Back from the toy importer who supplies the big retail chain. They want a remote-controlled toy humanoid for children of eight and up. It travels as if walking, swings its arms, talks, lights its eyes and fires soft darts from one forearm. Volume is 100,000 a year. The chain reopens the price every spring, so aim for US$16 ex works without the handset.

What they need:
- Height 350 to 430 mm, mass at most 1.2 kg.
- One 3.7 V rechargeable lithium cell, charged from 5 V USB, with 20 minutes of play. The cell's cover opens only with a tool, and its fasteners cannot get lost.
- On smooth indoor floors it glides at 0.1 m/s or more, turns, and moves its legs like a walker.
- Each arm goes from hanging to level within 1 s, independently of the other.
- Three darts with suction tips, each at least 57 mm long and leaving with at most 0.08 J. They fire singly, the next within 2 s.
- Head, helmet visor and elbows are posed by hand and stay put.
- Children will force it: 30 N at a hand, or 40 N upward under one toe, must break nothing. A blocked motor must not overheat.
- It has to pass EN 71-1 and EN IEC 62115.

The 2.4 GHz handset is a separate job and is fixed: drive and turn keys, two keys per arm, fire, and a stop key that ends all motion. The style sheet is fixed too: gloss white body, black ribbed joints, silver trim, and a visible cable from waist to each forearm.

On our side, we are a plastics moulder with hand assembly. Moulds with sideways-moving cores are the toolroom's bottleneck, so use them only where nothing else works. The final line has screwdrivers and plugs, but no soldering.

**Design reasoning**

## What a child's hands and one small cell ask

The launcher arm sets the shoulder's load. I estimate 135 g at 85 mm from the axis: 0.135 · 9.81 · 0.085 = 0.113 N m when level. A push of 30 N at the muzzle, 159 mm from the shoulder, is 4.8 N m there and 3 N m at the elbow. No small gear train holds that, so the arm joints must slip and then meet solid stops.

Twenty minutes from 600 mAh allows 1.8 A on average. That leaves room for a few small motors.

## Walking without walking motors

| Choice | Option | At the brief's limits | Result |
|---|---|---|---|
| Legs | Powered hips, knees and ankles | On one leg, 1.2 kg acts 35 mm to the side: 0.41 N m, in six or more joints with position sensing | Too dear |
| Legs | Stiff legs on a wheeled base | Two motors | Glides, but the legs never move |
| Legs | **Wheels in each sole, free-swinging legs** | Two motors | Chosen |
| Arm drive | The feet's four-stage train | 0.048 N m rated against 0.113 needed; about 0.9 A | Overloaded |
| Arm drive | **A fifth stage** | 0.165 N m rated; about 0.26 A | Chosen |
| Dart release | Three magnets | Each must move a catch finger 1.2 mm against about 8 N, with its own driver | Three of everything |
| Dart release | **One motor and a cam** | One driver | Chosen |

Both feet together glide, and opposed feet turn the robot. Feet driven in turn swing the legs ±10°. Each leg is a parallelogram: a rigid frame, 150 mm from hip to ankle, and a rod 8.5 mm behind it. This keeps sole and torso level, and a spring centres it.

The rod takes the toe load: 40 · 66 / 8.5 = 311 N. The strip beside its spring window carries about four fifths of that: 0.82 · 311 / (2.8 · 3) = 30 MPa, against about 100 for moist glass-filled nylon. The 4 mm hip pin overhangs the pelvis by 10.4 mm: 311 · 10.4 / 6.28 = 515 MPa. The rod's 3 mm ankle pin sees 311 · 6.7 · 27.7 / (34.4 · 2.65) = 633 MPa. Mild wire would bend, so the hip and ankle pins are hardened; they need class 10.9, 900 MPa at yield.

## One motor type, two gear trains

Feet and arms use the same 130-size motor: 13,000 rpm, 2 mN m at stall. I count 90% yield per stage.

| Output | Ratio | Speed without load | Stall torque |
|---|---|---|---|
| Foot axle | 3.2⁴ = 105 | 124 rpm, or 0.156 m/s on 24 mm tyres | 0.138 N m |
| Shoulder | 105 · 3.8 = 398 | 196°/s | 0.47 N m |

The first four stages share module 0.5 teeth. The fifth is module 0.8, because it carries the clutch torque. The gears between motor and output run on 2 mm steel pins held between case and lid, so the train needs no ball bearings.

## Arms that give way

A four-armed acetal spring clicks in a ring of 32 notches. The same spring serves shoulder drive, shoulder spread and elbow. It slips at about 0.35 N m: three times the arm's weight, yet below the drive's stall torque.

The shoulder swings from 45° back to 135° forward. At either end a lug on its axle meets a ramp in the back and the clutch slips. The controller times its moves from there, so no encoder is needed. The stops also keep the arm's cable from winding up. Keys in the shoulder drum and elbow block end the hand-set travel. The launcher arm stops 5° out, clear of the thigh.

Foam washers hold the head (±30°) and the visor (65°).

## Three darts, one cam

Pushing in a dart cocks its coil spring, and an acetal finger hooks into the dart's groove. The cam lifts one finger after another. Lifting takes at most about 8 N · (4.8 + 0.2 · 12.7) mm = 0.06 N m, the hook's friction on the dart comes on top, and the N20 gear motor is rated 0.08 N m. At 90°/s the next finger is 1.3 s away.

The bores lie on a 7 mm radius, so the darts stand 12.1 mm apart. That limits their cups to 12 mm.

## Moulds that open straight

At 100,000 a year every plastic piece is injection moulded. Most shells split front from rear on the plane of their axles and cables, so the holes form in the seam without moving cores. Shell walls are mostly 2 mm, with drafted ribs and cored screw posts.

| Pieces | Material | Process |
|---|---|---|
| White shells and covers | ABS | Moulded, mostly in polished tools; the feet need a slide from above |
| Leg frames, pelvis, gear cases, motor caps, wheels, muzzle, breech, ears, board carrier | ABS | Moulded; slides for the pelvis's pin holes |
| Shoulder drums, elbow blocks | ABS | Moulded, two slides for the bores |
| Visor, collar, stems, brackets, ankles, shoulder axles | ABS | Moulded, sprayed silver; slides for visor and ankles |
| Button, eyes, lamp windows | PC | Moulded in tinted material |
| Most gears, click springs, catch, pushers, idlers | Acetal | Moulded |
| Clutch gears, cam | PA6 | Moulded |
| Leg rods | PA6-GF30 | Moulded |
| Darts | PP and TPE | Cup moulded over shaft |
| Tyres | TPE | Moulded |
| Axles and pins | Steel | Cut and headed wire; hip and ankle hardened |
| Coil springs | Spring steel | Coiled |
| Boards | FR4 | Reflow soldered |

Bought in are motors, cell, speaker, switches, LEDs, gear pins, foam washers, cable fittings and screws.

## Ten plugs on an open chest

The main board faces forward on a carrier that also holds both arm drives down. All ten leads plug in before the chest closes. They arrive soldered on; gluing needs a station ahead of the line. Leads to the feet run in clips inside the leg frames. A 3.5 mm cable loops from waist to forearm, and crimped sleeves behind the walls take its pull.

The cell can give 6 A. The worst peak is four blocked motors at 1.1 A, the launcher at 0.6 A, and lamps and sound at 0.4 A: 5.4 A. A full cell's 4.2 V makes it about 6.1 A, so the controller must stagger the motors. Each large motor has a resettable fuse that holds 0.5 A.

Assembly starts with the back, lying down. Speaker and port board go in, then legs, arms with their drives, head, carrier and main board. The button and chest follow, with five screws from behind. The cell, its cover and the darts come last. For service, two captive screws free the cell, and the five torso screws open everything else in the chest.

## Check against the brief

| Target | Verdict |
|---|---|
| 350 to 430 mm | Met: 348 + 42.2 = 390 mm, visor raised |
| 1.2 kg | Met: about 1.01 kg |
| 3.7 V cell, USB charging | Met in layout; charger to be tested |
| 20 minutes | To be tested: 0.6 Ah / 1.8 A = 20 minutes, with no reserve for an ageing cell; needs a larger cell and bay, or a lower current |
| Cover opened by tool, captive fasteners | Met: two screws, their 2.6 mm threads held behind 2.2 mm holes |
| 0.1 m/s | Met by calculation: at that speed each foot still pushes about 4 N; drag of a tenth of the weight is 1 N |
| Turning and walking motion | To be tested, once the leg springs are sized against the torso's weight |
| Arm level in 1 s | Met by calculation: about 0.6 s loaded, each on its own motor |
| Darts 57 mm long | Met: 57.5 mm |
| 0.08 J | To be tested; about 0.02 J expected |
| Next dart in 2 s | Met by calculation: 120° takes 1.96 s even at a steady 0.08 N m, and the cam lifts a finger for only part of that turn |
| Poses hold | To be tested, above all the foam washers |
| 30 N at a hand | To be tested; spread and elbow stops are estimated at 10 N m, but the lug that ends the arm's swing must take the full 4.8 N m and is the doubtful one; it and the axle's cored neck must be worked out, and thickened if weak |
| 40 N under a toe | Rod and class 10.9 pins meet it by calculation. The pelvis misses it: the hip pin presses about 311 · 17.9 / (5.7 · 4 · 3.6) = 68 MPa into its outer wall, and ABS yields near 45, so that bearing must grow. Frames and ankle brackets to be tested |
| Blocked motors; EN 71-1 and EN IEC 62115 | To be tested; first work out whether the 0.5 A fuses trip in time, also at the 0.8 A of a slipping clutch |
| Handset and styling | Met in layout; radio link to be tested |
| US$16 | Not costed; to be priced before tooling. Unpowered legs, one large motor type, timed moves and few slides serve it |

The weak spots are my own trade-offs. Swinging the legs needs an estimated 0.09 to 0.13 N m about the upright, and the tyres and idlers hold about 0.17 N m, so a slippery floor may spoil the walk; grippier tyres would be the remedy. Timed arm moves drift until the next end stop. The 75 screws are a large share of the labour, and the first place to look at the next price talks.

design.py (build123d, millimetres) builds the pieces and their assembly, and ends with product, the parts list, where each made piece names the folder of its shop programs. Its other words: bodies: what moves as one, the first standing still; joins: how the copies of a body hold; joints: a tree, each at 0 in the pose drawn; stops: copies that meet at the end of a range; loops: pins that close a linkage; couples: gears, screws, belts and cables; followers: pushed along until they touch; rolls: how it runs on the floor; springs: their two ends; cables: drawn only; order: each copy with the way it comes from, and how far; show: about six seconds of the product at work; along: threaded on before the wire is fixed; bends: pressed aside as the other moves; limbs: a latch, tab or flap that bends as part of its piece; yearly: how many are made in a year; spec: the ratings, loads, sizes and flows of such a product; drives: what moves each axis; tools: tool points with their payload. Part 1 of 4:

FILE: design.py
"""A remote-controlled toy humanoid: wheels in the soles, swinging arms, a dart launcher for a right forearm."""

import functools
import math
from bisect import bisect
from itertools import accumulate

from build123d import *


# Shells that part front from rear are drawn with x across, y up and z forward; the robot's left side is +x.
LEFT, RIGHT = 1, -1
FRONT, REAR = 1, -1
OUTER, INNER = 1, -1

# Mouldings
WALL = 2
RIB = 1.2
DRAFT, RIB_DRAFT, SHUT_OFF = 1, 0.6, 3  # the last where the halves of a mould shut on each other
GAP, LEAD_IN = 0.1, 0.4  # between mouldings that lie on each other; chamfer at a bore's mouth
PLAY, PIN_PLAY = 0.2, 0.15  # running fits between mouldings, and on steel pins

# Tapping screws 2.6, their posts and wells
SCREW_D, SCREW_PITCH, SCREW_L, SHORT_SCREW_L, WASHER_SCREW_L, WASHER_D = 2.6, 1.17, 8, 7, 6, 7
PILOT, CLEAR, POST_D, WELL_D, WELL_BORE, WELL_FLOOR, SPIGOT = 2.1, 2.8, 5.4, 8, 5.4, 1.6, 1
POST_RIB = 1  # thickness of the ribs beside a post or well

# Axes: distances from the middle and heights above the floor
SHOULDER_X, SHOULDER_H, UPPER_ARM = 80, 288, 60
EAR_H, HIP_H, ANKLE_H = 348, 212, 62
NECK_TURN, VISOR_TURN, SPREAD_TURN, ELBOW_TURN, HIP_TURN = 30, 65, 45, 90, 10
SWING_BACK, SWING_FORWARD = 45, 135  # from a hanging arm
LEAST_SPREAD = {RIGHT: 5, LEFT: 0}  # the launcher hangs clear of the thigh

SWING, CLICKS = 40, 32
CLICK = 360 / CLICKS
SPREAD = {RIGHT: 3 * CLICK, LEFT: 3 * CLICK}
ELBOW = {RIGHT: 6 * CLICK, LEFT: 4 * CLICK}

# Torso
TORSO_OUTLINE = [(0, 315.4), (18, 315.6), (35, 315.6), (47, 312), (54, 301), (56.5, 283), (56, 265), (53, 247), (47.5, 231), (38.5, 215.5), (23, 201.5), (0, 195.5)]
CHEST_DEPTH, BACK_DEPTH, BACK_FLAT, BUTTON_H, BACK_CENTRE = 40, 32, 0.55, 250, 258
COLLAR_OUTLINE = [(30.5, 322), (26.5, 303, 40), (19.5, 287, 25), (9, 276.5, 12)]
STRAP_OUTLINE = [(27, 322), (38, 322), (34, 305), (27.5, 291), (24, 291.5), (24, 300)]
STRAP_RISE = 1.1
COLLAR_PEGS, COLLAR_PEG_D, COLLAR_PEG_Z = [(-26.5, 292), (26.5, 292)], 2.4, 29
BUTTON_D, BUTTON_RECESS, BUTTON_FLANGE_Z, BUTTON_TRAVEL, BUTTON_SLACK = 19.4, 26, 33.3, 0.25, 0.5
TORSO_SCREWS = [((-35, 310.5), -1), ((35, 310.5), -1), ((-46, 261), 12), ((46, 261), 12), ((0, 224), 12)]  # with how far forward post and well meet
HIP_NOTCH_X, HIP_NOTCH_R, HIP_NOTCH_DEPTH = 52.5, 18.3, 20.5
CABLE_D, CABLE_BOSS_X, CABLE_BOSS_H = 3.5, 53.5, 241
CABLE_STOP, CABLE_STOP_X = (5.6, 3), 47.8  # a sleeve crimped on behind each wall takes the pull
BEARING_X, CRADLE_X, SWING_STOP_X = 53, 43.4, (47.4, 50.4)  # the shoulder's bearing, the cradle of its gearbox and the ramp that ends its swing
SWING_LUG_W, SWING_LUG_R = 12, 13
NECK_D, NECK_FLANGE_D, NECK_LUG_R, NECK_LUG_HALF, NECK_SEAT = 16, 21, 13.5, 10, (309.9, 312.7)
NECK_RECESS_D = 25.6  # the neck's block turns in it
CELL, CELL_X, CELL_H, BAY, COVER, COVER_SCREW_X = (42, 30, 5), -3.5, 251, (49.6, 32, 6.2), (68, 37, 1.6), 29
COVER_DISH_D, COVER_DISH, CAPTIVE_WAIST, CAPTIVE_HOLE = 7.6, 2.2, (1.8, 3.4), 2.2  # the cover's screws lie sunk, and their threads don't pass back through its holes
CELL_PAD, CELL_PLUG, CELL_PLUG_AT, CELL_PLUG_PROUD, BAY_WALL_X = (30, 20, 1.8), (5, 11.6, 16), (22.1, 241.2), 3.4, 17.9
SPEAKER_Y, SPEAKER_Z, SPEAKER_SCREW_R, SPEAKER_SCREW_ANGLES = 289.5, -23.2, 20.4, (172, 322)
SPEAKER_HOLE, SPEAKER_RINGS = 2.4, [(0, 1), (4.5, 6), (9, 12), (13.2, 16)]  # radius and count
BOARD_T, BOARD_R = 1.6, 2
MAIN_BOARD, MAIN_BOARD_H, MAIN_BOARD_Z, MAIN_BOARD_SCREW_X = (68, 54), 258, 27.4, 17  # its parts face forward
CARRIER, CARRIER_H, CARRIER_Z, CARRIER_SCREWS, CARRIER_JOINT = (52, 38, 1.6), 258, 20.25, [(-7.5, 266.5), (7.5, 266.5)], -10
CARRIER_RESTS = [(way * x, h) for way in (-1, 1) for x, h in ((18.5, 242), (22, 272))]
PORT_WINDOW, PORT_AT, PORT_SWITCH_Y, PORT_USB_Y = (9, 21.6), (27, 286.5), 5.3, -5.3
PORT_BOARD, PORT_BOARD_AT, PORT_BOARD_Z, PORT_SCREWS = (18, 29), (30.5, 290), -21.7, [(27, 300.5), (36, 282)]
PLUG_PITCH, CELL_PITCH, PLUG_H = 2, 3.5, 4.8  # JST PH with side entry, and MR30 for the cell
SOCKETS = {  # x and height of the mouth on the main board, ways, and the angle at which it looks out
    "cell": (11, 229.5, 3, 270), "port": (22, 283, 4, 90), "right foot": (-31, 249, 2, 180), "left foot": (31, 249, 2, 0), "right arm": (23, 235, 2, 270), "left arm": (-23, 235, 2, 270),
    "launcher": (-31, 260, 4, 180), "fist": (31, 258, 2, 0), "eyes": (7, 283, 3, 90), "speaker": (-1, 283, 2, 90),
}
PORT_PADS, EYE_PADS = [(7.2, y) for y in (4.9, 2.1, -0.7, -3.5)], [(6, -6), (8.8, -6)]
WIRE_D, CELL_WIRE_D = 1, 1.6  # AWG 26 and AWG 20
ARM_LOOPS = {  # the cables from the waist to the forearms
    RIGHT: [(-64, 0, 232), (-67, 0, 206), (-71, -3, 176), (-75, -9, 152), (-78, -25, 143), (-80, -42, 155), (-88, -56, 178), (-106, -67, 191), (-121, -69, 195), (-127, -66, 203)],
    LEFT: [(68, 0, 231), (79, -2, 212), (92, -8, 182), (112, -16, 157), (135, -26, 147), (158, -38, 156), (166, -50, 182), (158, -57, 206)],
}

# Head, about the middle of the ear axis; the profile is (radius, height)
HEAD_PROFILE = [(22, -29.5), (28.5, -22), (32.7, -10), (33.8, 0), (32.8, 12), (29, 22), (22.5, 30), (13, 35.8), (0, 38.2)]
HEAD_FLAT_X, HEAD_SCREWS, HEAD_JOINT = 31.5, [(-13, 17), (13, 17), (-13, -18), (13, -18)], 6
NECK_BLOCK, EAR_BASE_D = (23, 19), 36
EYE_OUTLINE = [(6.5, -3.2, 1), (16.5, -8.8, 7), (23.4, -8, 3), (25.2, 3.2, 1.8)]
BROW_OUTLINE = [(10.5, 15.5, 3), (14, 21, 1), (10, 27, 2)]
CHIN_OUTLINE = [(22, -28), (22, -25.5, 1), (14, -26.5, 10), (6, -24, 6)]
EYE_BOARD, EYE_BOARD_H, EYE_BOARD_Z, EYE_SCREW_Y = (44, 17), -3, 17, 5
EYE_TIE_Z, EYE_TIE_OFF = 12.5, 0.55  # the eyes' wires are tied to a screw post
VISOR_PROFILE = [(0, 41.8), (12, 40.2), (23.5, 35), (30, 27.5), (33.4, 18.5)]  # (x, radius)
VISOR_EDGE = [(11.5, 24.5, 3), (17, 16.5, 3), (26, 13.4, 12), (31, 10), (40, 10.4)]
VISOR_WALL, VISOR_CHEEK, VISOR_BAND_X, VISOR_BAND_RISE = 1.6, (31.8, 33.4), 22, 0.4
EAR_RIM_D, EAR_RIM_X, EAR_D, EAR_X, EAR_STEM_D, EAR_KEY_R, EAR_KEY_HALF = 33, 37.5, 27, 39.6, 8, 6.2, 15
EAR_SEAT_X = 29.4  # the ear's key stands on the floor of a keyway in the head's seam
FRICTION_RING, RING_SQUEEZED = (16.5, 20.5, 2), 1.35  # foam washers that hold head and visor

# Click joints: a four-armed spring in a toothed ring. Each slips at about 0.35 N m, three times the launcher arm's weight
CLICK_CREST, CLICK_ROOT, CLICK_NOSE, CLICK_NOSE_R, CLICK_ARM, CLICK_ARM_R, CLICK_SPOKE, CLICK_T = 11.4, 12, 0.7, 11.5, 1.55, 10.3, 4, 5
KEY_D, KEY_FLATS = 8, 5.4

# Arms, about the shoulder or the elbow, hanging down -y
DRUM_D, DRUM_ROOT_D, DRUM_W, DRUM_RIBS, DRUM_BORE, DRUM_WEB, DRUM_KEY_HALF = 32, 28.4, 30, 6, 24.6, (2.1, 3.8), 12
DRUM_KEY_R, FORK_RING_Z = 8.4, {FRONT: 9.5, REAR: 8.2}  # the key and the ribs that it meets end spread and elbow, at about 10 N m
TONGUE_W, TONGUE_T, TONGUE_RIB, TONGUE_RIB_Z, FORK_Z = 15, 4, 2.5, -7.8, 15.3
SHOULDER_DISC_D, SHOULDER_DISC_Z, UPPER_BOX, UPPER_BLEND = 44, 27, (37, 36, 22), 5
UPPER_SCREWS, UPPER_JOINT = [(-6.5, -27.8), (6.5, -27.8)], 8
STEM_W, STEM_DEPTH, STEM_END, STEM_WALL = 26, 34, 38.5, 1.7
STEM_HOLE_D, STEM_RIB_Z = WELL_D + 0.8, 12  # the upper arm's wells fill the holes of one cheek, its ribbed posts those of the other
AXLE_NECK_D, AXLE_PLATE = 16, (22, 28)
ELBOW_DISC_D, ELBOW_DISC_Z, ELBOW_RIM_Z, ELBOW_SWEEP, ELBOW_BLEND = 35, 24, 17.4, 14.5, 4
BLOCK_TAIL, BLOCK_TAPER, BLOCK_WALL = 21.5, 12, 1.6  # the elbow's ribs run on straight into the forearm, and close in at this angle
ELBOW_PEG_Z, BLOCK_KEY = 14.6, (17, 1.4, 9)  # a peg of each disc turns in the stem, and a rib of each shell stands in the block's tail

# The forearms' bodies are rows of (y, from x, to x, height, fullness of the section)
LAUNCHER_NECK = [(-8, -7, 7, 22.4, 5), (-14, -10.5, 10.5, 22.2, 4.5), (-17.5, -14, 14, 21.6, 3.5), (-21, -20, 20, 21.2, 2.7), (-25, -22.5, 22.5, 21.2, 2.5), (-32, -23, 23, 21.2, 2.5)]
LAUNCHER_PANEL = [(-23, -17, 17, 17.5, 2.3), (-25.5, -22.5, 22.5, 22.6, 2.3), (-28, -24.6, 24.6, 24.2, 2.3), (-34, -25.6, 25.6, 25.3, 2.3), (-44, -26, 26, 25.8, 2.3), (-55, -25.2, 25.2, 25.5, 2.3), (-63, -23, 23, 24.8, 2.25), (-68, -20.4, 20.4, 24, 2.2), (-71, -17.5, 17.5, 20.5, 2.2), (-74, -14, 14, 15.5, 2.2)]
WRIST_R, WRIST_END = 19, -84
WRIST_PROFILE = [(22, -56), (20.8, -67, 60), (19.5, -74, 30), (WRIST_R, WRIST_END + 0.1, 1.8)]  # (radius, y)
LAUNCHER_FINS = [(y, -x, x, high, 3.6) for y, x, high in ((-47, 19, 8), (-52, 24, 9.5), (-57.5, 29.8, 10.5), (-60, 29.9, 10.5), (-70, 28.6, 10), (-73, 26, 9.3), (-80.5, 16, 7))]
LAUNCHER_CABLE, LAUNCHER_LAMP = (-34, -38), (-29.3, -64.3, 187)  # a lamp looks out at this angle
LAUNCHER_SCREWS = [(-19, -50), (19, -34), (19, -62)]
FIST = [
    (-8, -7, 7, 22.4, 5), (-14, -10.3, 11.5, 22.2, 4.5), (-17, -11.2, 17, 21.7, 4), (-21, -14.6, 23.5, 21.3, 3.4), (-25, -15.6, 26, 21, 3), (-35, -14.4, 27, 20.5, 2.8),
    (-46, -12.4, 26.5, 19.6, 2.8), (-51, -7.6, 26, 19, 2.9), (-60, -7.3, 25, 17.9, 3), (-70, -9.4, 24.3, 16.8, 3.2), (-75, -9.9, 23.8, 16.2, 3.2),
]
KNUCKLES = (1, -88.5)  # the fist's rounded end closes on this point
FIST_KEEL = [(y, 2, x, high, 2.7) for y, x, high in ((-19.5, 17, 10), (-22, 26.5, 12.5), (-27, 29.5, 13.5), (-38, 30.7, 14), (-52.5, 30.6, 13.5), (-55, 29.6, 13), (-62, 25, 12), (-66, 21.5, 11))]
GRIP = [(-15, -70), (-10, -70.7), (-5, -70.5), (-0.5, -69), (3.5, -67.2), (7.3, -68.4), (8.7, -72), (7.5, -75.5), (3.7, -76.6), (-0.5, -75.1), (-5, -73.9), (-10, -73.9), (-15, -75)]
GRIP_FLARE = [(-1, 0), (4, 0.2), (8.5, 0.5), (12.5, 1.3), (15.5, 2.6), (18.5, 4.6)]  # (height, widening)
FIST_WINDOW = [(0.5, -40, 0.8), (11, -41.5, 20), (21.5, -46.5, 0.8), (18.5, -52.3, 0.8), (9.5, -48, 14), (0, -46.8, 0.8)]
FIST_CABLE, FIST_LAMPS = (36, -36), [(27.3, -58.5, -33), (-13.3, -41.5, 190)]
FIST_SCREWS = [(9, -30), (12, -58)]
LAMP, LAMP_DEPTH = 9, 2.2

# Launcher, in millimetres from the elbow
MUZZLE_D, MUZZLE_FLANGE_D, MUZZLE_FACE, MUZZLE_TIP, MUZZLE_REAR = 29, 32.4, 95, 99, 76
TUBE_LUGS = (8.8, 97.4)  # width over both, and their end
MUZZLE_KEYS = {FRONT: 2, REAR: 3.2}  # a rib of each shell lies in a notch of the flange
BORE_CIRCLE, BORE_ANGLES, BORE_D, BORE_WAIST = 7, (90, 210, 330), 4.2, 87
DART_D, DART_TAIL, DART_GROOVE, DART_L, CUP_D, CUP_L, CUP_SLEEVE_D, CUP_GRIP = 4, 75.5, (1.6, 4.2, 2), 51.5, 12, 14, 6.2, 8
BREECH_REAR, SPRING_SEAT, SPRING_WELL_D, DART_SPRING, PUSHER_HEAD, PUSHER_NOSE, PUSHER_PEG = 55.4, 57, 5.6, (5.2, 0.4, 9), 1.5, 8, 2.5
CATCH_PLATE, CATCH_ROOT, CATCH_R, HOOK_R = (32, 2.4), 28, 11.5, 8.1
HOOK_L, CATCH_FLOAT = 2.3, 0.5  # the plate floats, so that a loaded hook bears on the end of its slot in the muzzle and leaves its finger straight
FINGER_ROOT, FINGER_TIP = (3.1, 6.4), (2.1, 4)  # thickness beyond CATCH_R, and width
CAM_AT, CAM_T, CAM_R, CAM_LIFT, CAM_ANGLE = 51.3, 3, 11.2, 1.2, 30
N20_FACE = 49.5

# Gearing: four stages of module 0.5, each 10 to 32 teeth
MODULE, PINION_TEETH, WHEEL_TEETH, SHIFT, BACKLASH, STAGES = 0.5, 10, 32, 0.4, 0.1, 4
CENTRES = MODULE * (PINION_TEETH + WHEEL_TEETH) / 2
GEAR_FACE, PINION_FACE, GEAR_STEP, FIRST_GEAR_Z, GEAR_PIN, GEAR_PIN_SUNK, GEAR_BOSS_D = 2.5, 3.3, 3, 3.2, (2, 14), 3.5, 3.8
LAST_STAGE = 3  # the fourth stage is so much wider: 33 MPa at its roots when the motor stalls
CASE_WALL, CASE_HALF, AXLE_D, AXLE_COLLAR, OUTPUT_HUB_D, OUTPUT_HUB_L = 1.4, 10.2, 3, (4.2, 1), 6, 2.3
CAP_SCREW_R, CAP_SEAT, PIN_CHAMFER = 14.2, 8, 0.3
FOOT_CASE_SCREWS, FOOT_TONGUE = (-7, 16.2), 4.5  # before the motor, beyond the axle; half the height of the tongues

# Each arm has a drive of its own. A fifth stage turns the toothed ring of the shoulder's clutch: 17 MPa at its roots when that slips.
ARM_MODULE, CLUTCH_TEETH, DRIVE_FACE, LONG_GEAR_PIN = 0.8, 38, 8, (2, 20)
CLUTCH_L, CLUTCH_HUB = 7.6, (11.4, 5)
ARM_TRAIN = (30, -70, -64, 27, -29)  # directions from the shoulder to the motor, shaft by shaft; the two motors lie one behind the other
ARM_CASE_X, ARM_CASE_HALF, ARM_CASE_END, ARM_DRUM_D, ARM_CASE_SCREWS = 13.6, 20.3, 53.5, 35.6, [(14.2, -14.4), (49.7, -16.5)]
ARM_CASE = [(6, -ARM_CASE_HALF, 5), (ARM_CASE_END, -ARM_CASE_HALF, 3.5), (ARM_CASE_END, -2.5, 2), (48, -2.5, 5), (20.4, ARM_CASE_HALF, 10), (6, ARM_CASE_HALF, 10)]
AXLE_JOURNAL_D, LID_BOSS_D, LID_BOSS_X = 13, 16.6, 45.6

# Left leg; the right one is its mirror image
LOBE_X, LOBE_R, LOBE_Z = 34.5, 16, 15
LEG_DRUMS = {"hip": (34.5, 174), "knee": (37.5, 117), "ankle": (38.5, ANKLE_H)}
LEG_DRUM_R, LEG_DRUM_ROOT_R, LEG_DRUM_W, LEG_DRUM_RIBS, FRAME_WALL = 15.5, 13.6, 30, 6, 1.6
LEG_BLOCKS = {  # half of each ribbed block from the side, (depth, height, radius), from its round end to its square one
    "hip": [(15.5, 152, 14), (15.5, 185, 3), (12.5, 191.5)],
    "knee": [(15.5, 134, 14), (15.5, 108.5, 3), (12.5, 102.3)],
    "ankle": [(15.5, ANKLE_H - LEG_DRUM_R, 15), (15.5, 68, 20), (13.4, 87)],
}
LEG_BLOCK_ENDS, LEG_BLOCK_CHAMFER = {"hip": 189.6, "knee": 104.2, "ankle": 84}, 3.2
TRUNK = [(24.4, 66), (50, 66), (50, 112), (48, 170), (45, 186), (45, 202), (23, 202), (21.6, 180), (22.7, 122), (24.4, 82)]
TRUNK_Z, SPINE_Z, SPINE_X = 9, 13.6, 34.3
FRAME_SCREWS, FRAME_JOINT = [(40, 183), (41, 139), (42.3, 109)], -4  # the brackets leave them free
HIP_HUB_D, HIP_FLANGE_D, HIP_FLANGE_X = 8, 12, (13.6, 15.6)
HIP_AXLE, HIP_PIN, ANKLE_PIN = (5, 97.4), (4, 63), (3, 37.5)  # diameter and length
HIP_STOP_X, HIP_STOP_HALF, HIP_STOP_Z, HIP_CHEEK = 22.7, 6, 10, (18.2, 10.5)  # lugs on the pelvis end the swing in the cheek of each leg
ROD_X, ROD_BEHIND, ROD_T, ROD_W, ROD_EYE, ROD_GUIDES = 28, 8.5, 3, 6, 2.1, (198, 174, 156, 102, 82)  # ROD_EYE: the ring round each pin
LEAD_CLIPS, LEAD_X, LEAD_Z = (193, 158, 99, 82), 34.5, 5.8  # ribs of the front frame hold the foot's lead, and keep the rod from bowing
LEG_SPRING, LEG_SPRING_H, LEG_SPRING_BEHIND = (6, 0.8, 14), 126, 5.5
PELVIS_X, PELVIS_Z, PELVIS_TOP, PELVIS_BOTTOM = 17.6, 14, 7.5, -15.6
PELVIS_R, PELVIS_RISE = 36, 21  # its underside follows the chest's outline
PELVIS_TONGUE, PELVIS_SCREWS = (24, 18, 3), [(-5.4, -7.3), (5.4, -7.3)]
BRACKET_X, BRACKET_Z, BRACKET_BAR_Z, HIP_TAB, HIP_BAR_H, KNEE_BAR_H = (15.1, 18.7), 17, 13.9, (23, 219, 18.3), 193.5, 100.3
HIP_TAB_RAMP = 5
BRACKET_PEG_D, BRACKET_PEG_H = 4, {"hip": 182, "knee": 114}  # on the ends of the drums; the brackets are notched for them
THIGH_X, THIGH_HALF, THIGH_SCREWS, COVER_JOINT = 34.8, 23.2, (172, 150), 3
THIGH_SIDE = [(-26, 154), (-19, 159, 6), (-9, 181, 10), (-3, 188.5, 4), (5, 187, 5), (22, 168), (22, 138.5), (-5, 135, 3), (-13, 123, 8), (-26, 117.5)]  # (rearward, height)
SHIN_X, SHIN_GAP, SHIN_HALF, SHIN_SCREWS, SHIN_PANEL, SHIN_PANEL_Y = 38.5, 20, 27, (90, 74), (78, 100), 16.8
SHIN_SIDE = [(10, 132, 8), (17, 104, 60), (19.5, 62, 30), (12, 48, 10)]
THIGH_SEATS, SHIN_SEATS = {INNER: (19, 12.6), OUTER: (18.4, 13.9)}, {INNER: (14.5, 15), OUTER: (11.5, 15)}  # from a cover's seam to the leg's side, screw by screw
COVER_RIB_X, COVER_RIB_L = 6.5, 5  # the ribs that bear there
ANKLE_BASE, ANKLE_BASE_H, ANKLE_PLINTH_H, ANKLE_CHEEK = (18, 65, -22, 24), 37, 40, (15.4, 19, 67.5)
ANKLE_SCREWS, ANKLE_SEAT_H, ANKLE_HEAD_H, FOOT_WIRE_X, HIP_WIRE_X = [(44, -7), (44, 7)], 36.5, 38.3, 49.5, 41.5
ANKLE_SLOT, ANKLE_CORNER, ANKLE_SILL_H = (53, 59, 37.6), (3.6, 36), 49.5
ANKLE_WINDOW = (5.2, 6.6)  # passes the JST PH plug of the foot's lead, 4.5 x 5.8

# Foot, about its seam; the profile is (share of the plan, height)
FOOT_X, SOLE_H, SKIRT_H, FOOT_CENTRE_Y = 54, 3, 12.5, -2
FOOT_PLAN = [(0, -66), (18, -63, 70), (41, -50, 5), (41, 37, 5), (19, 45, 60), (0, 46.5)]
FOOT_PROFILE = [(1, SKIRT_H), (0.95, 16.5), (0.85, 22), (0.72, 26.8), (0.56, 30.6), (0.38, 33.3), (0.2, 34.7)]
FOOT_PANEL, FOOT_PANEL_RISE, TOE_RIB = [(-2, -38), (35.5, -32, 4), (35.5, 31, 4), (-2, 37)], 0.6, (17, -56, -41)
SKIDS, SKID_H, SKID_RAMP = (-59.5, 41), 1.8, 2.6  # under toe and heel, so that it stands on a slope; they are ramped both ways
FOOT_SCREWS, FOOT_JOINT = [(-56, 12), (39.4, 11)], 10
HEEL_NOTCH = (4.6, 21)  # width, and where it begins
AXLE_Y, TYRE_D, WHEEL_D, WHEEL_X, WHEEL_W = 14, 24, 19, 21.3, 5.6
IDLER_Y, IDLER_D, IDLER_X, IDLER_W, IDLER_PIN = -47.3, 10.6, 20.2, 4, (2, 56.4)


# Bought units, from their data sheets
DC_MOTOR_D = 20.1  # can diameter
DC_MOTOR_FLATS = [15.1]  # thickness over the can's flats; none if it is round
DC_MOTOR_BODY = 25  # length of the can and its end cap
DC_MOTOR_CAP = 5  # length of the end cap
DC_MOTOR_TABS = 3  # length of the terminals behind it
DC_MOTOR_SHAFT = 2  # shaft diameter, round
DC_MOTOR_SHAFT_L = 9  # shaft's end from the front
DC_MOTOR_BOSS = 6.1  # boss round the shaft, diameter
DC_MOTOR_BOSS_H = 1.6  # boss height
DC_MOTOR_SCREWS = []  # threads in the front from the middle, along x; none if it is clamped
DC_MOTOR_THREAD = 0  # their thread
DC_MOTOR_VENTS = []  # cooling windows in the can, height; none if closed

GEAR_MOTOR_MICRO_W = 12  # width
GEAR_MOTOR_MICRO_H = 10  # thickness over the flats
GEAR_MOTOR_MICRO_GEARS = 9  # gearbox length
GEAR_MOTOR_MICRO_CAN = 15  # motor length behind the gearbox
GEAR_MOTOR_MICRO_BACK = 27  # length behind the front, terminals or encoder included
GEAR_MOTOR_MICRO_SHAFT = 3  # shaft diameter
GEAR_MOTOR_MICRO_FLAT = 2.5  # shaft over its flat
GEAR_MOTOR_MICRO_SHAFT_L = 10  # shaft length from the front
GEAR_MOTOR_MICRO_BOSS = 4  # boss round the shaft, diameter
GEAR_MOTOR_MICRO_BOSS_H = 0.8  # boss height
GEAR_MOTOR_MICRO_APART = 9  # the two M1.6 threads, centre to centre
GEAR_MOTOR_MICRO_ENCODER = 0  # width of the encoder's board, 0 without

SPEAKER_D = 36  # outside diameter
SPEAKER_H = 5.5  # depth over all
SPEAKER_RIM = 2.4  # width of the gasket on the rim
SPEAKER_RIM_H = 0.7  # gasket thickness
SPEAKER_TRAY = 3  # basket depth, rim to floor
SPEAKER_FLOOR = 29  # diameter of the basket's floor
SPEAKER_CUP = 16  # magnet cup diameter
SPEAKER_VENT = 3  # vents in the floor

CABLE_TIE_BUNDLE = 6.8  # diameter of the bundle that it is drawn round
CABLE_TIE_W = 2.5  # strap width
CABLE_TIE_T = 1  # strap thickness
CABLE_TIE_HEAD_L = 5  # head length, along the strap
CABLE_TIE_HEAD_W = 4.7  # width across the head
CABLE_TIE_HEAD_H = 3.6  # head height, outward from the bundle

TACT_SWITCH_W = 6  # body, both ways
TACT_SWITCH_H = 5  # height of the button's top over the board
TACT_SWITCH_HB = 3.5  # height of the body over the board
TACT_SWITCH_BUTTON = 3.5  # button diameter
TACT_SWITCH_RIM = 5  # height of the button's round part; below H if a square head for a cap stands on it
TACT_SWITCH_SQ = 0.0  # side of the square head, 0 if none
TACT_SWITCH_PX = 8  # terminals apart along x, middle of hole or pad
TACT_SWITCH_PY = 4.5  # terminals apart along y
TACT_SWITCH_LEG = 0.7  # terminal width
TACT_SWITCH_PIN = 0  # terminal length below the board's top, 0 for surface mount
TACT_SWITCH_SPAN = 9  # width over the terminals

UPRIGHT = Plane.XZ.location  # stands a piece up that is drawn with y up and z forward
SIDEWAYS = Plane.YZ.location  # lays z along x
TO_X, TO_Y = Rot(0, 90, 0), Rot(-90, 0, 0)


def cut(*tools):
    add(list(tools), mode=Mode.SUBTRACT)


def keep(tool):
    add(tool, mode=Mode.INTERSECT)


def common(a, b):
    return Compound(a.intersect(b).solids())


def less(a, *tools):
    return Compound(ShapeList([a.cut(*tools)]).solids()) if tools else a


def joined(a, *others):
    return Compound(ShapeList([a.fuse(*others)]).solids())


def polar(r, degrees):
    return r * math.cos(math.radians(degrees)), r * math.sin(math.radians(degrees))


def both_sides(half):
    """A closed outline from its right half."""
    return [*half, *[(-p[0], *p[1:]) for p in reversed(half) if p[0]]]


def moved_out(points, grow):
    """The corners of a closed outline whose sides are moved outward by grow; radii follow."""
    spots = [Vector(p[0], p[1]) for p in points]
    turn = math.copysign(1, sum(a.cross(b).Z for a, b in zip(spots, spots[1:] + spots[:1])))
    corners = []
    for k, (p, b) in enumerate(zip(points, spots)):
        u, v = (b - spots[k - 1]).normalized(), (spots[(k + 1) % len(spots)] - b).normalized()
        corner = b + Vector(u.Y + v.Y, -u.X - v.X) * (turn * grow / (1 + u.dot(v)))
        corners.append((corner.X, corner.Y, *[max(r + grow * math.copysign(1, u.cross(v).Z * turn), 0.15) for r in p[2:] if r]))
    return corners


def outline(points, z=0.0):
    """A closed wire through corners (x, y) or (x, y, radius)."""
    spots, corners = [Vector(p[0], p[1], z) for p in points], []
    for k, (p, b) in enumerate(zip(points, spots)):
        u, v = (b - spots[k - 1]).normalized(), (spots[(k + 1) % len(spots)] - b).normalized()
        r, half = sum(p[2:]), math.radians(u.get_angle(v)) / 2
        corners.append([b - u * r * math.tan(half), b + (v - u).normalized() * (r / math.cos(half) - r), b + v * r * math.tan(half)] if r else [b])
    edges = []
    for corner, following in zip(corners, corners[1:] + corners[:1]):
        edges += [Edge.make_three_point_arc(*corner)] if len(corner) == 3 else []
        edges.append(Edge.make_line(corner[-1], following[0]))
    return Wire(edges)


def prism(points, z0, z1, draft=DRAFT, grow=0.0):
    """An outline extruded from z0 to z1. It narrows on the way by the draft, or widens if that is negative."""
    lean = abs(z1 - z0) * math.tan(math.radians(draft))
    return Solid.make_loft([outline(moved_out(points, grow), z0), outline(moved_out(points, grow - lean), z1)], ruled=True)


def two_way(points, half, draft=DRAFT):
    """A prism with draft both ways from z = 0."""
    return joined(prism(points, 0, half, draft), prism(points, 0, -half, draft))


def crowned(points, z0, z1, radius, inset=0.0, draft=DRAFT):
    """A prism whose far edges are rounded; with an inset, the room inside it."""
    way = math.copysign(1, z1 - z0)
    solid = prism(points, z0, z1 - way * inset, draft, -inset)
    return solid.fillet(max(radius - inset, 0.4), solid.faces().sort_by(Axis.Z)[-1 if way > 0 else 0].edges())


def oblong(x0, x1, y0, y1, r=0):
    return [(x0, y0, r), (x1, y0, r), (x1, y1, r), (x0, y1, r)]


def centred(width, height, r=0, at=(0, 0)):
    return oblong(at[0] - width / 2, at[0] + width / 2, at[1] - height / 2, at[1] + height / 2, r)


def block(x0, x1, y0, y1, z0, z1):
    return Solid.make_box(abs(x1 - x0), abs(y1 - y0), abs(z1 - z0), Plane((min(x0, x1), min(y0, y1), min(z0, z1))))


def rib(x0, x1, y0, y1, tip, root):
    """A rib of these sizes at its tip, thicker toward its root."""
    return prism(oblong(x0, x1, y0, y1), tip, root, -RIB_DRAFT)


def rod(d, z0, z1, at=(0, 0), draft=0.0):
    """A round of diameter d at z0, which narrows toward z1 by the draft."""
    length, base = abs(z1 - z0), Plane((*at, z0), x_dir=(1, 0, 0), z_dir=(0, 0, z1 - z0))
    return Solid.make_cone(d / 2, d / 2 - length * math.tan(math.radians(draft)), length, base) if draft else Solid.make_cylinder(d / 2, length, base)


def lead_in(d, z, way, at=(0, 0)):
    """The chamfer at the mouth of a bore that runs this way from z."""
    return rod(d + 2 * LEAD_IN, z, z + way * (LEAD_IN + GAP), at, 45)


def rod_x(d, x0, x1, y=0.0, z=0.0, draft=0.0):
    return Pos(0, y, z) * SIDEWAYS * rod(d, x0, x1, draft=draft)


def collar_x(d, x0, x1, y=0.0):
    """A disc across x, whose faces have draft both ways from z = 0."""
    return common(rod_x(d, x0 - 1, x1 + 1, y), two_way(oblong(x0, x1, y - d, y + d), d))


def rod_y(d, y0, y1, x=0.0, z=0.0):
    return Pos(x, 0, z) * TO_Y * rod(d, y0, y1)


def turned(points):
    """A body of revolution about z through corners (radius, z) or (radius, z, fillet)."""
    return Solid.revolve(Face(UPRIGHT * outline(points)), 360, Axis.Z)


def swept_round(curve, *corners, axis=Axis.Z):
    """A body of revolution whose profile (radius, z) is a spline, closed through the corners."""
    spots = [Vector(r, 0, z) for r, z in (curve[-1], *corners, curve[0])]
    edges = [Edge.make_spline([Vector(r, 0, z) for r, z in curve]), *[Edge.make_line(a, b) for a, b in zip(spots, spots[1:])]]
    return Solid.revolve(Face(Wire(edges)), 360, axis)


def sector(r0, r1, start, sweep, z0, z1, draft=0.0):
    """Part of a ring, from the angle start; its radial thickness lessens toward z1 by the draft."""
    lean = abs(z1 - z0) * math.tan(math.radians(draft))
    section = Face(UPRIGHT * outline([(r0, z0), (r1, z0), (r1 - lean, z1), (r0 + lean, z1)]))
    return Solid.revolve(section.rotate(Axis.Z, start), sweep, Axis.Z)


def pillow(points, centre, depth, fullness, inset=0.0, flat=0.1, taper=0.0):
    """A domed half body over a smooth outline: its sections shrink toward the centre as they rise to the depth. Fullness 2 is an ellipse, 4 nearly square."""
    rim, middle, high = moved_out(points, -inset), Vector(*centre), depth - math.copysign(inset, depth)
    last = next(a for a in range(90, 0, -1) if profile_share(a, fullness)[0] >= flat)
    sections = []
    for k in range(10):
        share, rise = profile_share(last * k / 9, fullness)
        spots = [middle + (Vector(*p) - middle) * (share * (1 - 0.03 * rise)) for p in rim]
        spots = [Vector(p.X, p.Y, high * rise * (1 + taper * (p.Y - middle.Y))) for p in spots]
        sections.append(Wire([Edge.make_spline(spots, periodic=True)]))
    return Solid.make_loft(sections)


def profile_share(angle, fullness):
    """The point of a superellipse of unit size that lies at this angle."""
    c, s = polar(1, angle)
    size = (abs(c) ** fullness + s**fullness) ** (1 / fullness)
    return c / size, s / size


def arch(y, x0, x1, high, fullness, side):
    """Half a section across y, which stands on the seam and leans in from it for draft."""
    x, half, lean = (x0 + x1) / 2, (x1 - x0) / 2, 0.03 * high
    fine = [Vector(x + way * (half - lean * rise) * share, y, side * high * rise) for way in (1, -1) for share, rise in (profile_share(a, fullness) for a in range(0, 90)[::way])]
    run = [0, *accumulate((b - a).length for a, b in zip(fine, fine[1:]))]
    spots = [(bisect(run, s) - 1, s) for s in (run[-1] * k / 14 for k in range(1, 14))]
    points = [fine[0], *[fine[i] + (fine[i + 1] - fine[i]) * ((s - run[i]) / (run[i + 1] - run[i])) for i, s in spots], fine[-1]]
    ends = [Vector(-lean, 0, way * side * high).normalized() * (run[-1] / 14) for way in (1, -1)]
    return Wire([Edge.make_spline(points, ends, parameters=list(range(15)), scale=False), Edge.make_line(fine[-1], fine[0])])


def even(rows, step):
    """Rows at even steps, on curves that pass through the given ones and never overshoot them."""
    steps = [math.hypot(b[0] - a[0], max(abs(v - u) for u, v in zip(a[1:4], b[1:4]))) for a, b in zip(rows, rows[1:])]
    rates = [[(v - u) / h for u, v in zip(a, b)] for a, b, h in zip(rows, rows[1:], steps)]
    slopes = [rates[0], *[[2 * p * q / (p + q) if p * q > 0 else 0 for p, q in zip(a, b)] for a, b in zip(rates, rates[1:])], rates[-1]]
    run, count, found = [0, *accumulate(steps)], round(sum(steps) / step), []
    for s in (run[-1] * i / count for i in range(count + 1)):
        k = min(bisect(run, s), len(steps)) - 1
        t, h = (s - run[k]) / steps[k], steps[k]
        found.append([(1 + 2 * t) * (1 - t) ** 2 * a + t * (1 - t) ** 2 * h * p + t * t * (3 - 2 * t) * b + t * t * (t - 1) * h * q for a, b, p, q in zip(rows[k], rows[k + 1], slopes[k], slopes[k + 1])])
    return found


def sleeve(rows, side, inset=0.0, tip=None):
    """A smooth half body down -y through its rows; with an inset, the room inside it. With a tip (x, y), its end is rounded off to there."""
    fine, rows = even(rows, 0.2), []
    for y, *_, fullness in fine[::5]:  # a ball as large as the inset rolls along the inside
        near = [(row, math.copysign(math.sqrt(inset**2 - (row[0] - y) ** 2), inset)) for row in fine if abs(row[0] - y) <= abs(inset)]
        rows.append((y, max(row[1] + wall for row, wall in near), *[min(row[k] - wall for row, wall in near) for k in (2, 3)], fullness))
    if tip:
        (x, end), (y, x0, x1, high, fullness) = tip, rows[-1]
        for share, rise in (profile_share(a, 3) for a in range(9, 82, 9)):
            rows.append((y + (end + inset - y) * rise * (1 - 0.04 * share), x + (x0 - x) * share, x + (x1 - x) * share, high * share, fullness))
    return Solid.make_loft([arch(*row, side) for row in even(rows, 2.6)])


def half_space(side, level=0.0):
    return block(-200, 200, -200, 400, level, level + side * 100)


def post(at, tip, root, d=POST_D, floor=None):
    """A screw post with its cored pilot."""
    return less(rod(d, tip, root, at, -RIB_DRAFT), rod(PILOT, tip, floor or root, at, RIB_DRAFT))


def well(at, joint, root):
    """The tube that brings a screw's head down to its post; the post's tip is centred in its end."""
    return rod(WELL_D, joint + math.copysign(SPIGOT, joint - root), root, at, -RIB_DRAFT)


def well_bore(at, joint, root):
    return rod(WELL_BORE, joint - math.copysign(WELL_FLOOR, joint - root), root, at, -RIB_DRAFT)


def well_cuts(at, joint, root):
    way = math.copysign(1, joint - root)
    return [well_bore(at, joint, root), rod(CLEAR, joint - 2 * way, joint + way, at), rod(POST_D + PLAY, joint, joint + 2 * way, at)]


def standing_out(features, side):
    """What stands beyond a shell's rim, on this side."""
    return [common(feature, half_space(side)) for feature in features]


def mirrored(part):
    with BuildPart() as other:
        add(part.mirror(Plane.YZ))
    return other.part


# ---------------------------------------------------------------- Torso

BACK_Z = -BACK_DEPTH * profile_share(60, 4)[1]  # the flat of the back
BAY_Z = BACK_Z + COVER[2] + BAY[2]  # floor of the cell's bay
SPEAKER_SCREWS = [(x, SPEAKER_Y + y) for x, y in (polar(SPEAKER_SCREW_R, a) for a in SPEAKER_SCREW_ANGLES)]
COVER_SCREWS = [(way * COVER_SCREW_X, CELL_H) for way in (-1, 1)]
MAIN_BOARD_SCREWS = [(way * MAIN_BOARD_SCREW_X, BUTTON_H) for way in (-1, 1)]


@functools.cache
def torso_skin(side, inset=0.0):
    if side == FRONT:
        return pillow(both_sides(TORSO_OUTLINE), (0, BUTTON_H), CHEST_DEPTH, 2.8, inset)
    return pillow(both_sides(TORSO_OUTLINE), (0, BACK_CENTRE), -BACK_DEPTH, 4, inset, BACK_FLAT)


def hip_notch(side):
    top = HIP_H + HIP_NOTCH_R
    return prism([(-HIP_NOTCH_X, 180), (HIP_NOTCH_X, 180), (HIP_NOTCH_X, top, HIP_NOTCH_R), (-HIP_NOTCH_X, top, HIP_NOTCH_R)], -side, side * HIP_NOTCH_DEPTH, SHUT_OFF)


def torso_bores():
    """The holes that lie in the torso's seam: shoulders, gearboxes, cables and neck."""
    holes = [rod_y(NECK_D + PLAY, NECK_SEAT[0] - 2, NECK_SEAT[1] + 3)]
    for way in (LEFT, RIGHT):
        holes.append(rod_x(AXLE_NECK_D + PLAY, way * (BEARING_X - 2), way * (BEARING_X + 7), SHOULDER_H))
        holes.append(rod_x(LID_BOSS_D + GAP, way * (CRADLE_X - 0.7), way * (CRADLE_X + 2.2), SHOULDER_H))
        holes.append(rod_x(CABLE_D + GAP, way * (CABLE_BOSS_X - 9), way * (CABLE_BOSS_X + 2), CABLE_BOSS_H))
    return holes


def torso_ribs(side):
    """Shoulder bearings, cradles for the gearboxes and the socket for the pelvis."""
    root, wide, deep, high = side * 45, *PELVIS_TONGUE
    socket = prism(centred(wide + 3.6, 2 * high + 3.6, 1, (0, HIP_H)), side * (PELVIS_Z + 0.4), root, -RIB_DRAFT)
    ribs = [less(socket, prism(centred(wide + PLAY, 2 * high + PLAY, 0, (0, HIP_H)), side * PELVIS_Z, root, RIB_DRAFT))]
    for way in (LEFT, RIGHT):
        ribs.append(rib(way * BEARING_X, way * (BEARING_X + 5), SHOULDER_H - 11, SHOULDER_H + 11, 0, root))
        ribs.append(rib(way * CRADLE_X, way * (CRADLE_X + CASE_WALL), SHOULDER_H - 10.6, SHOULDER_H + 10.6, 0, root))
    return ribs


def swing_stop(way):
    """The lug of the shoulder's axle lies flat on this ramp at both ends of its half turn."""
    wall = rib(way * SWING_STOP_X[0], way * SWING_STOP_X[1], SHOULDER_H - 15, SHOULDER_H + 7, 5.5, -45)
    return less(wall, Pos(0, SHOULDER_H) * Rot(SWING_BACK, 0, 0) * block(-60, 60, -SWING_LUG_W / 2, 30, -30, 30))


def cable_bosses(side):
    boss = turned([(0, -4.6), (4.6, -4.6), (3.8, 0, 1), (0, 0)])
    return [common(Pos(way * CABLE_BOSS_X, CABLE_BOSS_H) * Rot(0, way * 90, 0) * boss, half_space(side)) for way in (LEFT, RIGHT)]


def neck_seat(side):
    """The floor on which the neck's block stands."""
    r = NECK_RECESS_D / 2 + WALL
    return rib(-r, r, NECK_SEAT[0], NECK_SEAT[1] + 6, 0, side * 45)


def round_the_neck(d, low, high):
    """A round room whose floor and ceiling have draft both ways from the seam."""
    return common(rod_y(d, low - 1, high + 1), two_way(oblong(-d, d, low, high), d, RIB_DRAFT))


def neck_recess():
    return round_the_neck(NECK_RECESS_D, NECK_SEAT[1], NECK_SEAT[1] + 5)


def neck_room():
    return round_the_neck(NECK_FLANGE_D + 0.6, NECK_SEAT[0] - 5, NECK_SEAT[0])


def collar_window(grow=0.0):
    return prism(both_sides(COLLAR_OUTLINE), -1, CHEST_DEPTH + 4, -DRAFT, grow)


def button_recess():
    r, z = BUTTON_D / 2 + PLAY, CHEST_DEPTH
    return Pos(0, BUTTON_H) * turned([(0, z - 10), (r, z - 10), (r, z - 4), (BUTTON_RECESS / 2 + 0.7, z + 1), (0, z + 1)])


def make_chest():
    with BuildPart() as chest:
        add(torso_skin(FRONT))
        for way in (LEFT, RIGHT):  # raised straps beside the collar
            add(common(torso_skin(FRONT, -STRAP_RISE), prism([(way * x, y) for x, y in STRAP_OUTLINE], 0, CHEST_DEPTH + 3)))
        add(cable_bosses(FRONT))
        inside = torso_ribs(FRONT)
        posts = [post(at, joint, 45, floor=joint + (21 if joint > 0 else 15)) for at, joint in TORSO_SCREWS]
        inside += [*posts, *[rib(x - 2, x + 2, y + 1.6, y + 6, 0, 45) for (x, y), joint in TORSO_SCREWS if joint < 0]]
        inside += [rod(COLLAR_PEG_D, COLLAR_PEG_Z, 45, at, -RIB_DRAFT) for at in COLLAR_PEGS]
        inside.append(rod(BUTTON_D + 4.4, BUTTON_FLANGE_Z + BUTTON_SLACK, CHEST_DEPTH + 1, (0, BUTTON_H), -22))
        cut(less(torso_skin(FRONT, WALL), *inside))
        cut(less(hip_notch(FRONT), *inside))
        add(standing_out(posts[:2], REAR))
        cut(collar_window(), button_recess(), *torso_bores()[1:])
    return chest.part


def make_collar():
    with BuildPart() as collar:
        add(torso_skin(FRONT, WALL + GAP))
        cut(less(torso_skin(FRONT, 2 * WALL), neck_seat(FRONT)))
        keep(joined(collar_window(2.2), *[rod(7, 20, CHEST_DEPTH, at, DRAFT) for at in COLLAR_PEGS]))
        cut(*[rod(COLLAR_PEG_D + PLAY + GAP, 20, CHEST_DEPTH, at) for at in COLLAR_PEGS])
        cut(torso_bores()[0], neck_room(), neck_recess())
    return collar.part


def speaker_holes():
    return [rod(SPEAKER_HOLE, SPEAKER_Z - 1, -40, (x, SPEAKER_Y + y)) for r, count in SPEAKER_RINGS for x, y in (polar(r, 360 * k / count) for k in range(count))]

def back_openings():
    """The cell's bay, the window for switch and charging plug and the screw wells."""
    holes = [prism(centred(COVER[0] + 2 * PLAY, COVER[1] + 2 * PLAY, 7.2, (0, CELL_H)), BACK_Z + COVER[2], -40, -DRAFT)]
    wall = rib(BAY_WALL_X, BAY_WALL_X + RIB, CELL_H - BAY[1], CELL_H + BAY[1], BAY_Z - CELL_PLUG_PROUD, BAY_Z + 1)  # keeps the pouch off its plug
    holes.append(less(prism(centred(*BAY[:2], 1, (0, CELL_H)), BAY_Z, BACK_Z, -DRAFT), wall))
    holes.append(prism(centred(*CELL_PLUG[:2], 0, CELL_PLUG_AT), BAY_Z + 3, BAY_Z - 1, -DRAFT, 0.03))
    for x, y in COVER_SCREWS:
        pocket = centred(2 * COVER_DISH_D, COVER_DISH_D + 2 * PLAY, COVER_DISH_D / 2, (x - math.copysign(COVER_DISH_D / 2 - PLAY, x), y))
        holes += [prism(pocket, BACK_Z + COVER_DISH + RIB, BACK_Z, -DRAFT), rod(PILOT, BACK_Z, BACK_Z + COVER_DISH + SCREW_L + 0.6, (x, y))]
    holes.append(prism(centred(*PORT_WINDOW, 2, PORT_AT), PORT_BOARD_Z - 3, -40, -SHUT_OFF))  # takes a USB micro-B plug of 10.6 x 8.5, and a fingertip on the switch
    for spots, head, length in ((PORT_SCREWS, PORT_BOARD_Z + BOARD_T, SHORT_SCREW_L), (SPEAKER_SCREWS[:1], SPEAKER_Z + 1.2, WASHER_SCREW_L)):  # these pilots reach into the wall
        holes += [rod(PILOT - 0.2, head - length + 2, head - length - 0.6, at) for at in spots]
    return holes + [well_bore(at, joint, -45) for at, joint in TORSO_SCREWS]


def make_back():
    with BuildPart() as back:
        add(torso_skin(REAR))
        add(cable_bosses(REAR))
        wells = [well(at, joint, -45) for at, joint in TORSO_SCREWS]
        ramps = [swing_stop(way) for way in (LEFT, RIGHT)]
        inside = [*torso_ribs(REAR), *wells, *ramps, neck_seat(REAR)]
        inside.append(prism(centred(BAY[0] + 3.2, BAY[1] + 3.2, 2.6, (0, CELL_H)), BAY_Z + 1.6, -40, -DRAFT))  # cell bay
        inside.append(prism(centred(COVER[0] + 3.6, COVER[1] + 3.6, 8.8, (0, CELL_H)), BACK_Z + COVER[2] + 1.6, -40, -DRAFT))
        inside += [rod(d, BACK_Z + COVER_DISH + high, -40, at, -DRAFT) for at in COVER_SCREWS for d, high in ((POST_D, SCREW_L + 0.4), (COVER_DISH_D + 3.4, RIB + 1.6))]
        seat = rod(SPEAKER_D + 2.8, SPEAKER_Z + 1.2, -40, (0, SPEAKER_Y), -RIB_DRAFT)  # speaker seat
        inside.append(less(seat, rod(SPEAKER_D - 2.6, SPEAKER_Z + 2, -41, (0, SPEAKER_Y), RIB_DRAFT)))
        inside += [post(at, SPEAKER_Z + 1.2, -40) for at in SPEAKER_SCREWS]
        inside += [post(at, PORT_BOARD_Z, -40) for at in PORT_SCREWS]
        inside += [post(at, CARRIER_JOINT, -40, floor=CARRIER_JOINT - 11) for at in CARRIER_SCREWS]
        stop = polar(NECK_LUG_R, NECK_TURN + NECK_LUG_HALF)[1]
        for way in (LEFT, RIGHT):  # stops for the neck, and beds for the gearboxes
            inside.append(rib(way * stop, way * (stop + 3), NECK_SEAT[0] - 3.4, NECK_SEAT[1], -8.5, -40))
            inside.append(rib(way * (ARM_CASE_X - PLAY - RIB), way * (ARM_CASE_X - PLAY), 263, 268, -12, -40))
            inside.append(rib(way * (ARM_CASE_X + 2), way * (ARM_CASE_X + 2 + RIB), 241, 272.4, GAP - CARRIER_Z, -40))
        cut(less(torso_skin(REAR, WALL), *inside))
        cut(less(hip_notch(REAR), *inside))
        add(standing_out([*wells[2:], *ramps], FRONT))
        cut(rod(SPEAKER_D + PLAY, SPEAKER_Z, SPEAKER_Z + 1.5, (0, SPEAKER_Y)), *torso_bores(), neck_recess())
        cut(*back_openings(), *speaker_holes())
        cut(*[tool for at, joint in TORSO_SCREWS for tool in well_cuts(at, joint, -45)[1:]])
    return back.part


def cover_dishes(grow=0.0):
    return [rod(WELL_BORE - PLAY + 2 * grow, COVER[2] - COVER_DISH - grow, COVER[2], (x, 0), -DRAFT) for x, _ in COVER_SCREWS]


def make_cell_cover():
    with BuildPart() as cover:
        add(prism(centred(*COVER[:2], 7), 0, COVER[2]))
        add([rod(COVER_DISH_D, 0, COVER[2] - COVER_DISH - RIB, (x, 0), DRAFT) for x, _ in COVER_SCREWS])
        cut(*cover_dishes())
        with Locations(*[(x, 0) for x, _ in COVER_SCREWS]):
            Hole(CAPTIVE_HOLE / 2)
    return cover.part


def make_board_carrier():
    """It holds both arm drives down in the back and carries the main board, so that every lead is plugged before the chest goes on.."""
    face, seat = CARRIER_Z + CARRIER[2], MAIN_BOARD_Z - BOARD_T
    with BuildPart() as carrier:
        add(prism(centred(*CARRIER[:2], 4, (0, CARRIER_H)), CARRIER_Z, face))
        add([well(at, CARRIER_JOINT, CARRIER_Z) for at in CARRIER_SCREWS])
        add([rod(POST_D, seat, face, at, -RIB_DRAFT) for at in MAIN_BOARD_SCREWS])
        add([rod(2.4, seat, face, at, -RIB_DRAFT) for at in CARRIER_RESTS])
        cut(*[tool for at in CARRIER_SCREWS for tool in well_cuts(at, CARRIER_JOINT, face)])
        cut(*[rod(PILOT, seat, CARRIER_Z, at) for at in MAIN_BOARD_SCREWS])
    return carrier.part


def make_button():
    """The dome stands out of the chest's recess; it is shut in between the chest and the switch that it rests on."""
    r, top = BUTTON_D / 2, CHEST_DEPTH - BUTTON_FLANGE_Z
    seat = MAIN_BOARD_Z + TACT_SWITCH_H - BUTTON_FLANGE_Z
    with BuildPart() as button:
        add(swept_round([(r - 0.1, 3.2), (r - 1.8, top - 1.7), (r / 2, top - 0.6), (0, top)], (0, -1.2), (r + 1.5, -1.2), (r + 1.5, 0), (r, 0)))
        hollow = swept_round([(r - 1.6, 2.6), (r - 3, top - 3), (r / 2, top - 2.2), (0, top - 1.6)], (0, -1.2), (r - 1.5, -1.2))
        cut(hollow)
        add(rod(5.6, seat - 0.9, top - 1, draft=-DRAFT))
        cut(rod(TACT_SWITCH_BUTTON + PLAY, seat - 0.9, seat), rod(2.4, seat, top - 1.8, draft=DRAFT))
    return button.part


# ---------------------------------------------------------------- Head

NECK_FOOT = NECK_SEAT[0] - RING_SQUEEZED - EAR_H  # top of the neck's flange
EYE_SCREWS = [(0, EYE_BOARD_H + way * EYE_SCREW_Y) for way in (-1, 1)]


@functools.cache
def head_skin(side, inset=0.0):
    rim = both_sides([(0, HEAD_PROFILE[0][1] - 1), *HEAD_PROFILE])
    bottom, *curve = moved_out(rim, -inset)[: len(HEAD_PROFILE) + 1]
    ball = TO_Y * swept_round([*curve[:-1], (0, curve[-1][1])], (0, bottom[1]))
    bases = rod_x(EAR_BASE_D - 2 * inset, -40, 40)  # round seats behind the visor's rims
    return common(joined(ball, bases), prism(centred(2 * (HEAD_FLAT_X - inset), 100), 0, side * 50))


def neck_block(inset=0.0):
    """It sits down in the collar; with an inset, the room inside it."""
    top, seat = HEAD_PROFILE[0][1] + 1 + inset, NECK_SEAT[1] - EAR_H
    plan = Pos(0, seat) * TO_Y * prism(centred(*NECK_BLOCK, 6), -1, top - seat, 0, -inset)
    return common(plan, two_way(oblong(inset - NECK_BLOCK[0] / 2, NECK_BLOCK[0] / 2 - inset, seat + inset, top + 1), NECK_BLOCK[1], RIB_DRAFT))


def neck_body(side):
    flange = common(rod_y(NECK_FLANGE_D, NECK_FOOT - 3, NECK_FOOT + 1), prism(oblong(-12, 12, NECK_FOOT - WALL, NECK_FOOT), 0, side * 11, RIB_DRAFT))
    return common(joined(neck_block(), rod_y(NECK_D, NECK_FOOT - 1, NECK_SEAT[1] - EAR_H + 1), flange), half_space(side))


def head_bores():
    holes = [joined(rod_y(NECK_D - 2 * WALL, NECK_FOOT - 4, HEAD_PROFILE[0][1]), neck_block(WALL))]
    for way in (LEFT, RIGHT):
        holes.append(rod_x(EAR_STEM_D + GAP, way * (HEAD_FLAT_X - 6), way * (HEAD_FLAT_X + 2)))
        holes.append(two_way(oblong(way * EAR_SEAT_X, way * (HEAD_FLAT_X + 2), 0, EAR_KEY_R + PLAY), polar(EAR_KEY_R, EAR_KEY_HALF)[1] + GAP / 2))
    return holes


def ear_pads(side):
    return [rib(way * (HEAD_FLAT_X - 3.8), way * (HEAD_FLAT_X + 1), -6.5, 8, 0, side * 30) for way in (LEFT, RIGHT)]


def eye(way, grow=0.0):
    return prism([(way * x, y, r) for x, y, r in EYE_OUTLINE], 12, 36, 0, grow)


def make_face_shell():
    with BuildPart() as face:
        add(head_skin(FRONT))
        add(common(head_skin(FRONT, -0.7), prism(both_sides(BROW_OUTLINE), 10, 40, 0)))
        add(common(head_skin(FRONT, -0.9), prism(both_sides(CHIN_OUTLINE), 8, 40, 0)))
        add(neck_body(FRONT))
        inside = [*ear_pads(FRONT), *[post(at, HEAD_JOINT, 40) for at in HEAD_SCREWS], *[post(at, EYE_BOARD_Z + BOARD_T, 40, 5) for at in EYE_SCREWS]]
        cut(less(head_skin(FRONT, WALL), *inside))
        cut(eye(LEFT), eye(RIGHT), *head_bores())
    return face.part


def make_rear_head():
    with BuildPart() as head:
        add(head_skin(REAR))
        add(neck_body(REAR))
        add(Pos(0, NECK_FOOT - WALL) * TO_Y * sector(NECK_D / 2, NECK_LUG_R, 90 - NECK_LUG_HALF, 2 * NECK_LUG_HALF, 0, WALL))  # stop lug
        wells = [well(at, HEAD_JOINT, -40) for at in HEAD_SCREWS]
        cut(less(head_skin(REAR, WALL), *ear_pads(REAR), *wells))
        add(standing_out(wells, FRONT))
        cut(*head_bores(), *[tool for at in HEAD_SCREWS for tool in well_cuts(at, HEAD_JOINT, -40)])
    return head.part


def make_left_eye():
    with BuildPart() as lens:
        add(common(head_skin(FRONT, 0.3), eye(LEFT, -GAP)))
        add(common(head_skin(FRONT, WALL + GAP), eye(LEFT, 1.2)))  # flange behind the face
        cut(head_skin(FRONT, WALL + 1.3))
    return lens.part


def make_right_eye():
    return mirrored(make_left_eye())


@functools.cache
def visor_skin(inset=0.0):
    """About the ear axis x, with z up."""
    curve = moved_out([*both_sides(VISOR_PROFILE[::-1]), (-VISOR_CHEEK[1], 0), (VISOR_CHEEK[1], 0)], -inset)[: 2 * len(VISOR_PROFILE) - 1]
    return swept_round(curve, (curve[-1][0], 0), (curve[0][0], 0), axis=Axis.X)


def below_visor(rise=0.0):
    edge = [(x, z + rise, *r) for x, z, *r in VISOR_EDGE]
    return UPRIGHT * prism(both_sides([*edge, (100, edge[-1][1]), (100, -100)]), -100, 100, 0)


def between_cheeks():
    return prism(centred(2 * VISOR_CHEEK[0] + 0.4, 100), -EAR_RIM_D / 2 - 2, 45, RIB_DRAFT)


def make_visor():
    inner, outer = VISOR_CHEEK
    with BuildPart() as visor:
        add(visor_skin())
        add(common(visor_skin(-VISOR_BAND_RISE), block(-VISOR_BAND_X, VISOR_BAND_X, -50, 50, 0, 50)))  # raised middle band
        cut(below_visor())
        for way in (LEFT, RIGHT):  # cheeks with the rims round the ears
            rim = [(0, inner - 1), (EAR_RIM_D / 2, inner - 1), (EAR_RIM_D / 2 - 0.3, EAR_RIM_X, 1.2), (EAR_D / 2 + 0.4, EAR_RIM_X), (EAR_D / 2 + PLAY, outer), (0, outer)]
            add(Rot(0, way * 90, 0) * turned(rim))
        cut(common(joined(visor_skin(VISOR_WALL), rod_x(EAR_RIM_D + 0.6, -40, 40)), between_cheeks()))
        cut(rod_x(EAR_STEM_D + PLAY + GAP, -40, 40), SIDEWAYS * sector(2, EAR_KEY_R + PLAY, 90 - EAR_KEY_HALF - VISOR_TURN, 2 * EAR_KEY_HALF + VISOR_TURN, -40, 40))
    return visor.part
